We build withdrawable 12 kV circuit breakers and need their plug-in main contact: a sprung tulip contact that joins the breaker's arm to a fixed pin in the panel.
Each three-pole breaker takes six. They are plugged and pulled only while the breaker is open.

1. Volume: 30,000 contacts a year.
2. Front mate: a silver-plated copper pin, 35 mm in diameter, with a chamfered end. When racked in, the pin's end stands 32 to 36 mm inside the contact's front end.
3. Rear mate: the breaker's silver-plated arm. It has a neck 28 mm in diameter and 9 mm wide, a 33 mm collar in front of the neck, and a 35 mm body behind it. The arm cannot be altered.
4. The contact must stay on the arm whenever the truck is withdrawn.
5. Current: 630 A at 50 Hz, continuously, with no more than 15 W lost in the contact and its two joints.
6. Fault: 20 kA for 4 s and a 50 kA peak, without welding to the pin or the arm.
7. The pin may stand up to 0.5 mm off the arm's axis. All of the contact's current paths must still carry.
8. Once engaged, it slides along the pin with no more than 150 N.
9. Room in service: 85 mm in diameter and 65 mm long.
10. A fitter pushes it onto the arm in the workshop with no more than 250 N, and can take a worn one off whole. Simple hand tools and grease are allowed.
11. The whole contact is live at 12 kV inside an insulating box that we supply. Exposed edges must be rounded.

# The design

**What the two mates demand**

The contact bridges two round parts that are never quite in line. To reach the neck, its rear must open over a collar that stands (33 − 28) / 2 = 2.5 mm proud. It then has to press hard enough to carry a 50 kA peak, yet slide with less than 150 N. Heights below are from the rear end.

**Design decisions**

1. **Loose fingers, not a slit sleeve.** A slit copper sleeve would be one piece. In 65 mm of length its slits can be about 55 mm long. To grip the neck by 1 mm, its tongues must bend 3.5 mm over the collar. At 250 MPa that limits them to 250 × 55² / (1.5 × 120,000 × 3.5) = 1.2 mm thick, and a tongue 7 mm wide then presses with only about 2 N. I let copper carry the current and steel springs supply the force.

2. **Twelve fingers in six pairs.** Each finger is half-hard ETP copper, 2.8 mm thick and 12 mm deep at mid-length. Six single fingers of 5.6 mm would have half the contact points, and a press could not punch their narrow notch. The smallest section runs from the notch's corner to the next spring seat: 7.6 × 2.8 = 21 mm². Twelve give 256 mm², or 2.5 A/mm² at 630 A.

3. **Two rings set the free bores.** With one ring the fingers could rock, and neither bore would be defined. Two rings 36 mm apart carry slots whose floors lie 24 mm from the axis. The springs' mean height is 30 mm, between the rings, so every finger rests on both. The front ring takes 4 × 28 × (30 − 2.15) / 37.5 = 83 N from each pair. Slots 6.0 mm wide leave a 5.6 mm pair 0.4 mm of play.

4. **Noses that let go of the ring.** The free front bore is 33.7 mm, so a 35 mm pin lifts each nose 0.65 mm. The free rear bore is 25.7 mm, so the neck lifts each lug 1.15 mm. Both lifts take the finger off its slot floors. It becomes a bridge on two points, and the whole spring force goes into the joints. The nose has a 4.5 mm radius and its crest lies 9.5 mm from the front end. Behind it the fingers and ring bores open to 42 mm, which clears the pin by 3.5 mm.

5. **Lugs that hook behind the collar.** Each lug is 7.5 mm wide in the 9 mm neck. Its front face is square to the collar, so withdrawal pulls along the fingers and not through the cage. A notch astride the front ring and a step over the rear one locate the fingers lengthwise, with 0.4 mm of play each way.

6. **Four garter springs, two at each end.** Leaf springs would need twelve fixings. One heavier garter spring at each end, with 109 coils of 1.4 mm wire at the same 6 mm diameter, would have about 3.2 N/mm against 1.6 N/mm for two light ones, and would resist fitting far more.
   - The wire is 1.1 mm, with 138.5 coils: 70,000 × 1.1⁴ / (8 × 4.9³ × 138.5) = 0.79 N/mm.
   - Stretched from 174.2 to 209.5 mm, a spring pulls 28 N.
   - Where it turns 60° over a pair, it presses with a force equal to its pull.
   - Engaged, the two front springs pull about 31 N each, so each nose presses with about 30 N.

7. **Non-magnetic steel round the current.** Rings and springs encircle 630 A of alternating current, and magnetic steel would heat up. The rings and posts are stainless 304 and the springs stainless 316.

8. **Three riveted posts.** They stand in ring tabs, 26.5 mm from the axis. At 6 mm in diameter they clear the fingers by at least 0.6 mm and the spring coils by 0.5 mm. Riveting leaves no screw to work loose in a live box.

**Making 30,000 a year**

- *Fingers, 360,000:* blanked from strip, with nose and lug shaved smooth, then tumbled and plated with 10 µm of silver. This asks for one thickness and a notch at least 0.8 thickness wide; it is 2.7 mm.
- *Rings, 60,000, both alike:* pierced and blanked in a compound die, so that slots and post holes stay in line; tumbled and passivated. The band inside the slots is 3 mm wide, and the webs beside the post holes are 2.3 mm, about 1.5 thicknesses.
- *Posts, 90,000:* turned from annealed bright bar, so that the spigots are soft enough to rivet.
- *Springs, 120,000:* wound straight, their cut wire ends rounded to 0.3 mm, a hook bent at each end, then stress relieved. One hook form serves all four places; two would mean two springs to stock.
- *Bought in:* strip, bar and spring wire only.

**Closing the cage and the loops**

1. Stand three posts in the rear ring.
2. Lay on the front ring with its slots in line and rivet all six spigots.
3. Slide the fingers radially into their slots and hold them in a fixture.
4. Draw each spring round the fingers in its seats and link its hooks there, so that none has to be stretched over a 69 mm ring. Fit one at each end first, and put each joint in a different gap; the two rear joints go where no post stands.
5. Gauge both bores; measure pull-off force and resistance on a master pin.

**Check against the brief**

1. Volume: not shown yet. Every piece suits press, lathe or spring former, but the time to link 120,000 springs a year round the fingers has to be worked out.
2. Pin: met if the arm's collar is no more than 9 mm long; the buyer has yet to give that length. The bore is free beyond 36 mm, and at 32 mm the pin is still 22.5 mm past the nose crests.
3. Arm: met. The lugs fit the neck with 1.5 mm to spare, and the 35 mm body clears the ring by 3.5 mm.
4. Staying on the arm: met on sizes; 1.0 mm of square lug face stands behind the collar.
5. Loss: to be tested. The copper adds only about 2 µΩ. I expect 30 µΩ in service, which is 630² × 0.00003 = 12 W.
6. Fault: to be tested. In 4 s from 20 °C, the fingers' full section warms by about 55 K, and the narrowest by about 155 K if no heat leaves it. A contact in service starts warmer, so its end temperature has to be worked out from there. The estimated drop at a nose is 0.3 V at the peak, and silver melts at 0.37 V.
7. Pin 0.5 mm off: met. At the worst bore tolerances (±0.3 mm) the far fingers still clear the front ring's slot floor by 0.2 mm.
8. Sliding: to be tested; 12 × 30 × 0.25 = 90 N.
9. Room: met; 74 mm across at rest, 77 mm on the arm (85 allowed), and 59 mm long (65 allowed).
10. Fitting and removal: to be tested. On a greased cone of 10° a side, 12 × 37 × tan 18.5° = 150 N. For removal, a six-jaw expander opens the fingers from inside. Neither tool is in the model yet; the expander must open the fingers' bellies from 42 to at least 46.8 mm, so that the lugs clear the collar even at the tightest rear bore.
11. Rounded edges: met at 0.3 mm on fingers, rings, posts and the eight hook tips. Left as cut wire ends, the tips would miss the need; rounding them adds an operation to 120,000 springs a year.

**Weak spots**

- A bare collar meets the lugs almost squarely, so fitting needs the cone.
- Entry onto the pin peaks above the sliding force. On the arm, the fingers rock on the front ring and the noses close to 33 mm. A square pin edge would meet them at 39° and, with 14° for friction, need about 12 × 26 × tan 53° = 410 N, so the pin's chamfer matters. I need its size and angle from the buyer to work out the entry force before release.
- At fitting, the rearmost spring's hooks reach an estimated 1,030 MPa against a limit of 1,085 MPa. Its coils may keep a slight bow where they bend over a pair. With only 5% in hand on an estimate, this stays open: the hook stress must be worked out at the tightest bore and the pull measured after trial fittings. If either fails, the hook or the wire must change.

design.py (build123d, millimetres) builds the pieces and their assembly, and ends with product, the parts list, where each made piece names the folder of its shop programs. Its other words: bodies: what moves as one, the first standing still; joins: how the copies of a body hold; joints: a tree, each at 0 in the pose drawn; after: joints that move first; holds_by: the pair that keeps a setting, or hand, or load; lifted: off the floor for this move; flexible: thin and springy; stops: copies that meet at the end of a range; order: each copy with the way it comes from, and how far; show: about six seconds of the product at work; set: formed after fitting; bends: pressed aside as the other moves; part_of: the larger machine; in_place: wound, tied or threaded where it sits; yearly: how many are made in a year; spec: the ratings, loads, sizes and flows of such a product; turn: leaves its place by turning; tools: tool points with their payload.

FILE: design.py
"""Tulip contact, 12 fingers, 630 A. It stands on its rear end; the fixed pin enters from above."""
from itertools import pairwise
from math import cos, degrees, radians, sin, tan

from build123d import *


OVER_SPRINGS, LENGTH = 74, 59
PAIRS = 6
PAIR_ANGLE = 360 / PAIRS
EDGE_R = 0.3  # tumbled edges
PIN_D, ARM_NECK_D, ARM_COLLAR_D = 35, 28, 33  # the panel's fixed contact and the breaker's arm

# Support rings
RING_D, RING_BORE, RING_T = 69, 42, 1.5
REAR_RING_Z, RING_GAP = 1.4, 36
FRONT_RING_Z = REAR_RING_Z + RING_T + RING_GAP
BAND_R = 24  # floor of slots and cut-outs; the fingers rest on it
SLOT_PLAY, SLOT_CORNER = 0.4, 0.2
CUTOUT_W, CUTOUT_CORNER, TAB_CORNER = 6.6, 1, 1.5

# Fingers: radii from the contact's axis, heights from the rear end
FINGER_T, BACK_R, BELLY_R = 2.8, 33, 21
FRONT_BORE = 33.7  # +-0.3; tulip 35: grips the 35 mm fixed contact
REAR_BORE = 25.7  # +-0.3; grips the 28 mm neck of the contact arm
NOSE_Z, NOSE_R, RAMP_ANGLE, RAMP_BLEND = 49.5, 4.5, 45, 9
LUG_Z, LUG_W, LUG_CORNER, LUG_ROOT = 5, 7.5, 1.5, 1  # square to the collar, which pulls the contact off the pin
LUG_LEAD_IN = 4  # radius of the rear corner; it starts outside the collar
SEAT_R, SEAT_DEPTH = 3.1, 1.9
CORNER_R, SMALL_R = 2, 0.5
NOTCH_W, END_PLAY, NOTCH_CORNER = 2.7, 0.4, 0.2  # notch for the front ring, step for the rear one
LIFT = 1.8  # at the front ring, for a pin that docks 2 degrees askew

# Spacer posts
POST_D, POST_CIRCLE_R, POST_ANGLE = 6, 26.5, 14.5  # in the middle of a tab, just inside the springs
POSTS = 3
SPIGOT_D, POST_HOLE, HEAD_D, HEAD_H = 2.5, 2.7, 4, 1  # riveted ends

# Garter springs: extension springs, stretched round the six pairs and hooked into loops. They pull 28 N as they sit.
WIRE, COIL_D = 1.1, 6
FREE_PITCH = 1.2  # as wound, without initial tension
COIL_R = (COIL_D - WIRE) / 2
LOOP_R = (OVER_SPRINGS - COIL_D) / 2  # to the coil's middle, at a pair
SPAN_COILS, CORNER_COILS = 10, 14  # straight between two pairs; curved over a pair
SIDE_COILS = SPAN_COILS + CORNER_COILS
FAN = PAIR_ANGLE / CORNER_COILS  # from coil to coil over a pair
PITCH = LOOP_R / (SPAN_COILS + 1 / radians(FAN))
INNER_PITCH = 2 * (LOOP_R - SPAN_COILS * PITCH - COIL_R) * tan(radians(FAN / 2))
JOINT_COILS = 5.5  # pitches that the linked hooks take; this sets them square to each other
COILS = PAIRS * SIDE_COILS - JOINT_COILS
FITTED_LENGTH = PAIRS * SIDE_COILS * PITCH
FREE_LENGTH = COILS * FREE_PITCH + JOINT_COILS * PITCH  # inside the hooks
NECK_TURN, NECK_ANGLE, NECK_R = 70, 120, 2.2  # the bend out of the last coil
HOOK_TURN, HOOK_R = -55, 2.4
JOINT = (10.65, 0.6, 160)  # pitches round the loop to the first coil; a hook's straight shank; degrees of its bow
SPRING_Z = (7, 15.5, 44.5, 53)


def finger_profile():
    """x is the distance from the contact's axis, y the height."""
    slope = tan(radians(RAMP_ANGLE))
    apex = FRONT_BORE / 2 + NOSE_R - NOSE_R / sin(radians(RAMP_ANGLE))
    step = REAR_RING_Z + RING_T + END_PLAY
    notch = FRONT_RING_Z - END_PLAY
    corners = [
        (BAND_R, 0, SMALL_R), (BACK_R, 0, CORNER_R), (BACK_R, LENGTH, CORNER_R),  # heel and back
        (apex + (LENGTH - NOSE_Z) / slope, LENGTH, RAMP_BLEND), (apex, NOSE_Z, NOSE_R),  # ramp and nose
        (BELLY_R, NOSE_Z - (BELLY_R - apex) * slope, CORNER_R),
        (BELLY_R, notch + NOTCH_W, SMALL_R), (BAND_R, notch + NOTCH_W, NOTCH_CORNER),  # notch
        (BAND_R, notch, NOTCH_CORNER), (BELLY_R, notch, SMALL_R),
        (BELLY_R, LUG_Z + LUG_W, CORNER_R), (REAR_BORE / 2, LUG_Z + LUG_W, LUG_CORNER),  # lug
        (REAR_BORE / 2, LUG_Z, LUG_LEAD_IN), (BELLY_R, LUG_Z, LUG_ROOT),
        (BELLY_R, step, SMALL_R), (BAND_R, step, NOTCH_CORNER),  # step
    ]
    with BuildSketch() as profile:
        Polygon(*[corner[:2] for corner in corners], align=None)
        for x, y, radius in corners:
            fillet(profile.vertices().sort_by_distance((x, y))[0], radius)
        with Locations(*[(BACK_R - SEAT_DEPTH + SEAT_R, z) for z in SPRING_Z]):
            Circle(SEAT_R, mode=Mode.SUBTRACT)
        fillet(profile.vertices().group_by(Axis.X)[-1].sort_by(Axis.Y)[1:-1], SMALL_R)  # lips of the seats
    return profile.face()


def make_finger():
    with BuildPart() as finger:
        extrude(Plane.XZ * finger_profile(), amount=FINGER_T / 2, both=True)
        fillet(finger.faces().filter_by(Plane.XZ).edges(), EDGE_R)
    return finger.part


def post_places():
    return PolarLocations(POST_CIRCLE_R, POSTS, POST_ANGLE)


def ring_profile():
    slots, cutouts = (2 * FINGER_T + SLOT_PLAY, SLOT_CORNER, 0), (CUTOUT_W, CUTOUT_CORNER, PAIR_ANGLE / 2)
    with BuildSketch() as profile:
        Circle(RING_D / 2)
        for width, corner, start in (slots, cutouts):
            with PolarLocations(BAND_R, PAIRS, start):
                RectangleRounded(RING_D / 2, width, corner, align=(Align.MIN, Align.CENTER), mode=Mode.SUBTRACT)
        fillet(profile.vertices().group_by(SortBy.DISTANCE)[-1], TAB_CORNER)
        Circle(RING_BORE / 2, mode=Mode.SUBTRACT)
        with post_places():
            Circle(POST_HOLE / 2, mode=Mode.SUBTRACT)
    return profile.face()


def make_ring():
    with BuildPart() as ring:
        extrude(ring_profile(), amount=RING_T)
        fillet(ring.faces().filter_by(Plane.XY).edges(), EDGE_R)
    return ring.part


def make_post(riveted=True):
    """z = 0 is the lower shoulder. Riveting swells each spigot into its hole and upsets the rest to a head."""
    shank_d, end_d = (POST_HOLE, HEAD_D) if riveted else (SPIGOT_D, SPIGOT_D)
    end_h = (HEAD_H * HEAD_D ** 2 + RING_T * (POST_HOLE ** 2 - shank_d ** 2)) / end_d ** 2
    with BuildPart() as post:
        with Locations((0, 0, RING_GAP / 2)):
            Cylinder(POST_D / 2, RING_GAP)
            fillet(post.edges().filter_by(GeomType.CIRCLE), EDGE_R)
            Cylinder(shank_d / 2, RING_GAP + 2 * RING_T)
        with Locations((0, 0, -RING_T - end_h / 2), (0, 0, RING_GAP + RING_T + end_h / 2)):
            Cylinder(end_d / 2, end_h)
        rims = post.edges().filter_by(GeomType.CIRCLE).sort_by(Axis.Z)
        fillet([rims[0], rims[-1]], EDGE_R)
    return post.part


def wire_place(coils):
    """The wire so many coils round the loop, right-handed: y toward the coil's middle, z along the loop."""
    span = SPAN_COILS * PITCH
    side, along = divmod(coils, SIDE_COILS)
    fanned = round(max(along - SPAN_COILS, 0))
    advance = (along - SPAN_COILS - fanned) * (PITCH if along < SPAN_COILS else INNER_PITCH)
    corner = Rot(Z=side * PAIR_ANGLE) * Pos(span * cos(radians(PAIR_ANGLE / 2)), span / 2)
    middle = corner * Rot(Z=fanned * FAN) * Pos(LOOP_R - span, advance) * Rot(X=-90)
    return middle * Rot(Z=90 + 360 * coils) * Pos(Y=-COIL_R)


def wire_heading(coils):
    return (wire_place(coils + 0.001).position - wire_place(coils - 0.001).position).normalized()


def spring_hooks(first, shank, wrap):
    """The hook before the first coil and the one after the last, linked; each runs from the coil to its tip."""
    neck = JernArc((0, 0), (1, 0), NECK_R, NECK_ANGLE)
    straight = PolarLine(neck @ 1, shank, NECK_ANGLE)
    bow = Pos(straight @ 1) * Rot(Z=NECK_ANGLE) * Rot(X=HOOK_TURN) * JernArc((0, 0), (1, 0), HOOK_R, wrap)
    hook = Rot(X=NECK_TURN) * Wire([neck, straight, bow])
    return wire_place(first) * Rot(Y=180) * hook, wire_place(first + COILS) * hook


def spring_path(first, shank, wrap):
    """Hook, one curve for each coil, hook. The joint lies toward +x."""
    start, end = spring_hooks(first, shank, wrap)
    marks = [first + n for n in (*range(int(COILS)), COILS)]
    headings = [-(start % 0), *map(wire_heading, marks[1:-1]), end % 0]
    coils = [Edge.make_spline([wire_place(a + (b - a) * k / 8).position for k in range(9)], ends, scale=False)
             for (a, b), ends in zip(pairwise(marks), pairwise(headings))]
    return Wire([*start.edges(), *coils, *end.edges()])


def make_spring():
    path = spring_path(*JOINT)
    with BuildPart() as spring:
        with BuildSketch(path ^ 0):
            Circle(WIRE / 2)
        sweep(path=path, is_frenet=True)
        fillet(spring.faces().filter_by(GeomType.PLANE).edges(), EDGE_R)  # the hooks' tips
    return spring.part


SLOTS = {n + 1: Plane(Rot(Z=n * PAIR_ANGLE)) for n in range(PAIRS)}

if __name__ == "__main__":
    finger, ring, post, spring = make_finger(), make_ring(), make_post(), make_spring()
    assembly = Compound(children=[
        Pos(Z=REAR_RING_Z) * ring,  # Support ring-1
        Pos(Z=FRONT_RING_Z) * ring,  # Support ring-2
        *[Pos(Z=REAR_RING_Z + RING_T) * place * post for place in post_places()],  # Spacer post
        *[slot.location * Pos(Y=side * FINGER_T / 2) * finger for slot in SLOTS.values() for side in (-1, 1)],  # Contact finger
        Pos(Z=SPRING_Z[0]) * Rot(Z=90) * spring,  # Garter spring-1
        Pos(Z=SPRING_Z[1]) * Rot(Z=330) * spring,  # Garter spring-2
        Pos(Z=SPRING_Z[2]) * Rot(Z=210) * Rot(X=180) * spring,  # Garter spring-3
        Pos(Z=SPRING_Z[3]) * Rot(Z=30) * Rot(X=180) * spring,  # Garter spring-4
    ])

PAIR_COPIES = {n: [f"Contact finger-{2 * n - 1}", f"Contact finger-{2 * n}"] for n in SLOTS}
POST_COPIES = [f"Spacer post-{n + 1}" for n in range(POSTS)]
SPRING_COPIES = ["Garter spring-2", "Garter spring-3", "Garter spring-1", "Garter spring-4"]  # in the order of fitting

# A pair slides out along its slots (mm) and rocks on the front ring's band (degrees, lugs outward).
PIVOT_Z = FRONT_RING_Z + RING_T
NOSE_ARM, LUG_ARM = NOSE_Z - PIVOT_Z, PIVOT_Z - LUG_Z - LUG_W + LUG_CORNER
NOSE_LIFT, LUG_LIFT = (PIN_D - FRONT_BORE) / 2, (ARM_NECK_D - REAR_BORE) / 2
ROCK_OVER_COLLAR = round(degrees((ARM_COLLAR_D - REAR_BORE) / 2 / LUG_ARM))
ROCK_ON_HEEL = -round(degrees(LIFT / (PIVOT_Z - REAR_RING_Z)), 1)
ROCK_ON_ARM = degrees(LUG_LIFT / LUG_ARM)
ROCK_ENGAGED = degrees((LUG_LIFT - NOSE_LIFT) / (NOSE_ARM + LUG_ARM))
SLIDE_ENGAGED = NOSE_LIFT + NOSE_ARM * radians(ROCK_ENGAGED)
PIN_OFF_CENTRE = 0.5


def spread(slide, rock, off_centre=0):
    """A step of the show. Each pair follows a pin that stands off centre along x."""
    move = {}
    for n, slot in SLOTS.items():
        swing = off_centre * slot.x_dir.X / (NOSE_ARM + LUG_ARM)  # about the lug
        move[f"lift {n}.slide"] = round(slide + swing * LUG_ARM, 2)
        move[f"lift {n}.turn"] = round(rock - degrees(swing), 2)
    return {"move": move, "seconds": 1}


product = {
    "name": "Tulip contact, 12 fingers, 630 A",
    "yearly": 30000,
    "part_of": "withdrawable medium-voltage breaker",
    "pieces": {
        "Support ring": {"folder": "ring", "material": "stainless steel 304", "finish": "stainless steel"},
        "Spacer post": {"folder": "post", "material": "stainless steel 304", "finish": "stainless steel", "set": True},
        "Contact finger": {"folder": "finger", "material": "copper ETP", "finish": "silver"},
        # Non-magnetic spring wire EN 10270-3 1.4401, stress relieved; drawn stretched, as they sit.
        "Garter spring": {"folder": "spring", "material": "stainless steel 316", "finish": "stainless steel", "flexible": True},
    },
    # The two fingers of a pair lie unjoined in their slot and can move singly; the springs stretch with them
    "bodies": {"cage": ["Support ring-1"], **{f"pair {n}": pair for n, pair in PAIR_COPIES.items()}},
    "joins": [[copy, f"Support ring-{n}", "stake"] for copy in POST_COPIES for n in (1, 2)],
    # The contact hangs on its arm. Pin and arm push the pairs out against the springs, which return them to the rings.
    # The noses rock out after the slide; the lugs' full rock comes without it, never on top of it
    "joints": [{"name": f"lift {n}", "type": "turn-slide", "on": "cage", "moves": f"pair {n}",
                "at": slot.from_local_coords((BAND_R, 0, PIVOT_Z)), "axis": slot.x_dir, "about": -slot.y_dir,
                "range": {"slide": [0, LIFT], "turn": [ROCK_ON_HEEL, ROCK_OVER_COLLAR]}, "after": {f"lift {n}.slide": LIFT},
                "holds_by": "load", "lifted": True}
               for n, slot in SLOTS.items()],
    "stops": [{"joint": f"lift {n}.{way}", "at": at, "between": [pair[0], stop]} for n, pair in PAIR_COPIES.items()
              for way, at, stop in (("slide", 0, "Support ring-2"), ("turn", ROCK_ON_HEEL, "Support ring-1"))],
    "bends": [[garter, copy] for garter in SPRING_COPIES for pair in PAIR_COPIES.values() for copy in pair],
    "order": [
        {"put": ["Support ring-1"]},
        {"put": POST_COPIES, "from": [0, 0, 1], "travel": 10},
        {"put": ["Support ring-2"], "from": [0, 0, 1], "travel": 10},  # then the six spigots are riveted
        *[{"put": [copy], "from": slot.x_dir, "travel": 25} for n, slot in SLOTS.items() for copy in PAIR_COPIES[n]],
        # Each spring is drawn round the fingers in its seats and hooked there, so that none has to pass over a ring
        *[{"put": [garter], "in_place": "wound"} for garter in SPRING_COPIES],
    ],
    "show": [
        spread(0, ROCK_ON_ARM),  # the lugs sit on the arm's neck
        spread(SLIDE_ENGAGED, ROCK_ENGAGED),  # racked in: the pin lifts the noses
        spread(SLIDE_ENGAGED, ROCK_ENGAGED, PIN_OFF_CENTRE),
        spread(SLIDE_ENGAGED, ROCK_ENGAGED, -PIN_OFF_CENTRE),
        spread(0, ROCK_ON_ARM),  # racked out
        spread(0, 0),  # off the arm
    ],
    "spec": {"size": [OVER_SPRINGS, None, LENGTH], "grams": 345,
             "volts": 12000, "amps": 630, "hz": 50, "ka": 20, "bil_kv": 75, "watts_lost": 12,  # at 30 microohms; 6 W when clean
             "mates": [["Contact finger-1", "tulip 35", [0, 0, LENGTH], [0, 0, 1]]],
             "swap": {"pull": [0, 0, 1], "grip": "Contact finger-1", "live": False, "tools": True,
                      "release": "the rear lugs clear the collar when a six-jaw expander, put 37 deep into the front, "
                                 "opens the fingers' bellies from 42 to 46.6; the new contact is pushed on with 150 N over "
                                 f"a greased cone on the collar, 24 to {ARM_COLLAR_D} across, 10 degrees a side"}},
}
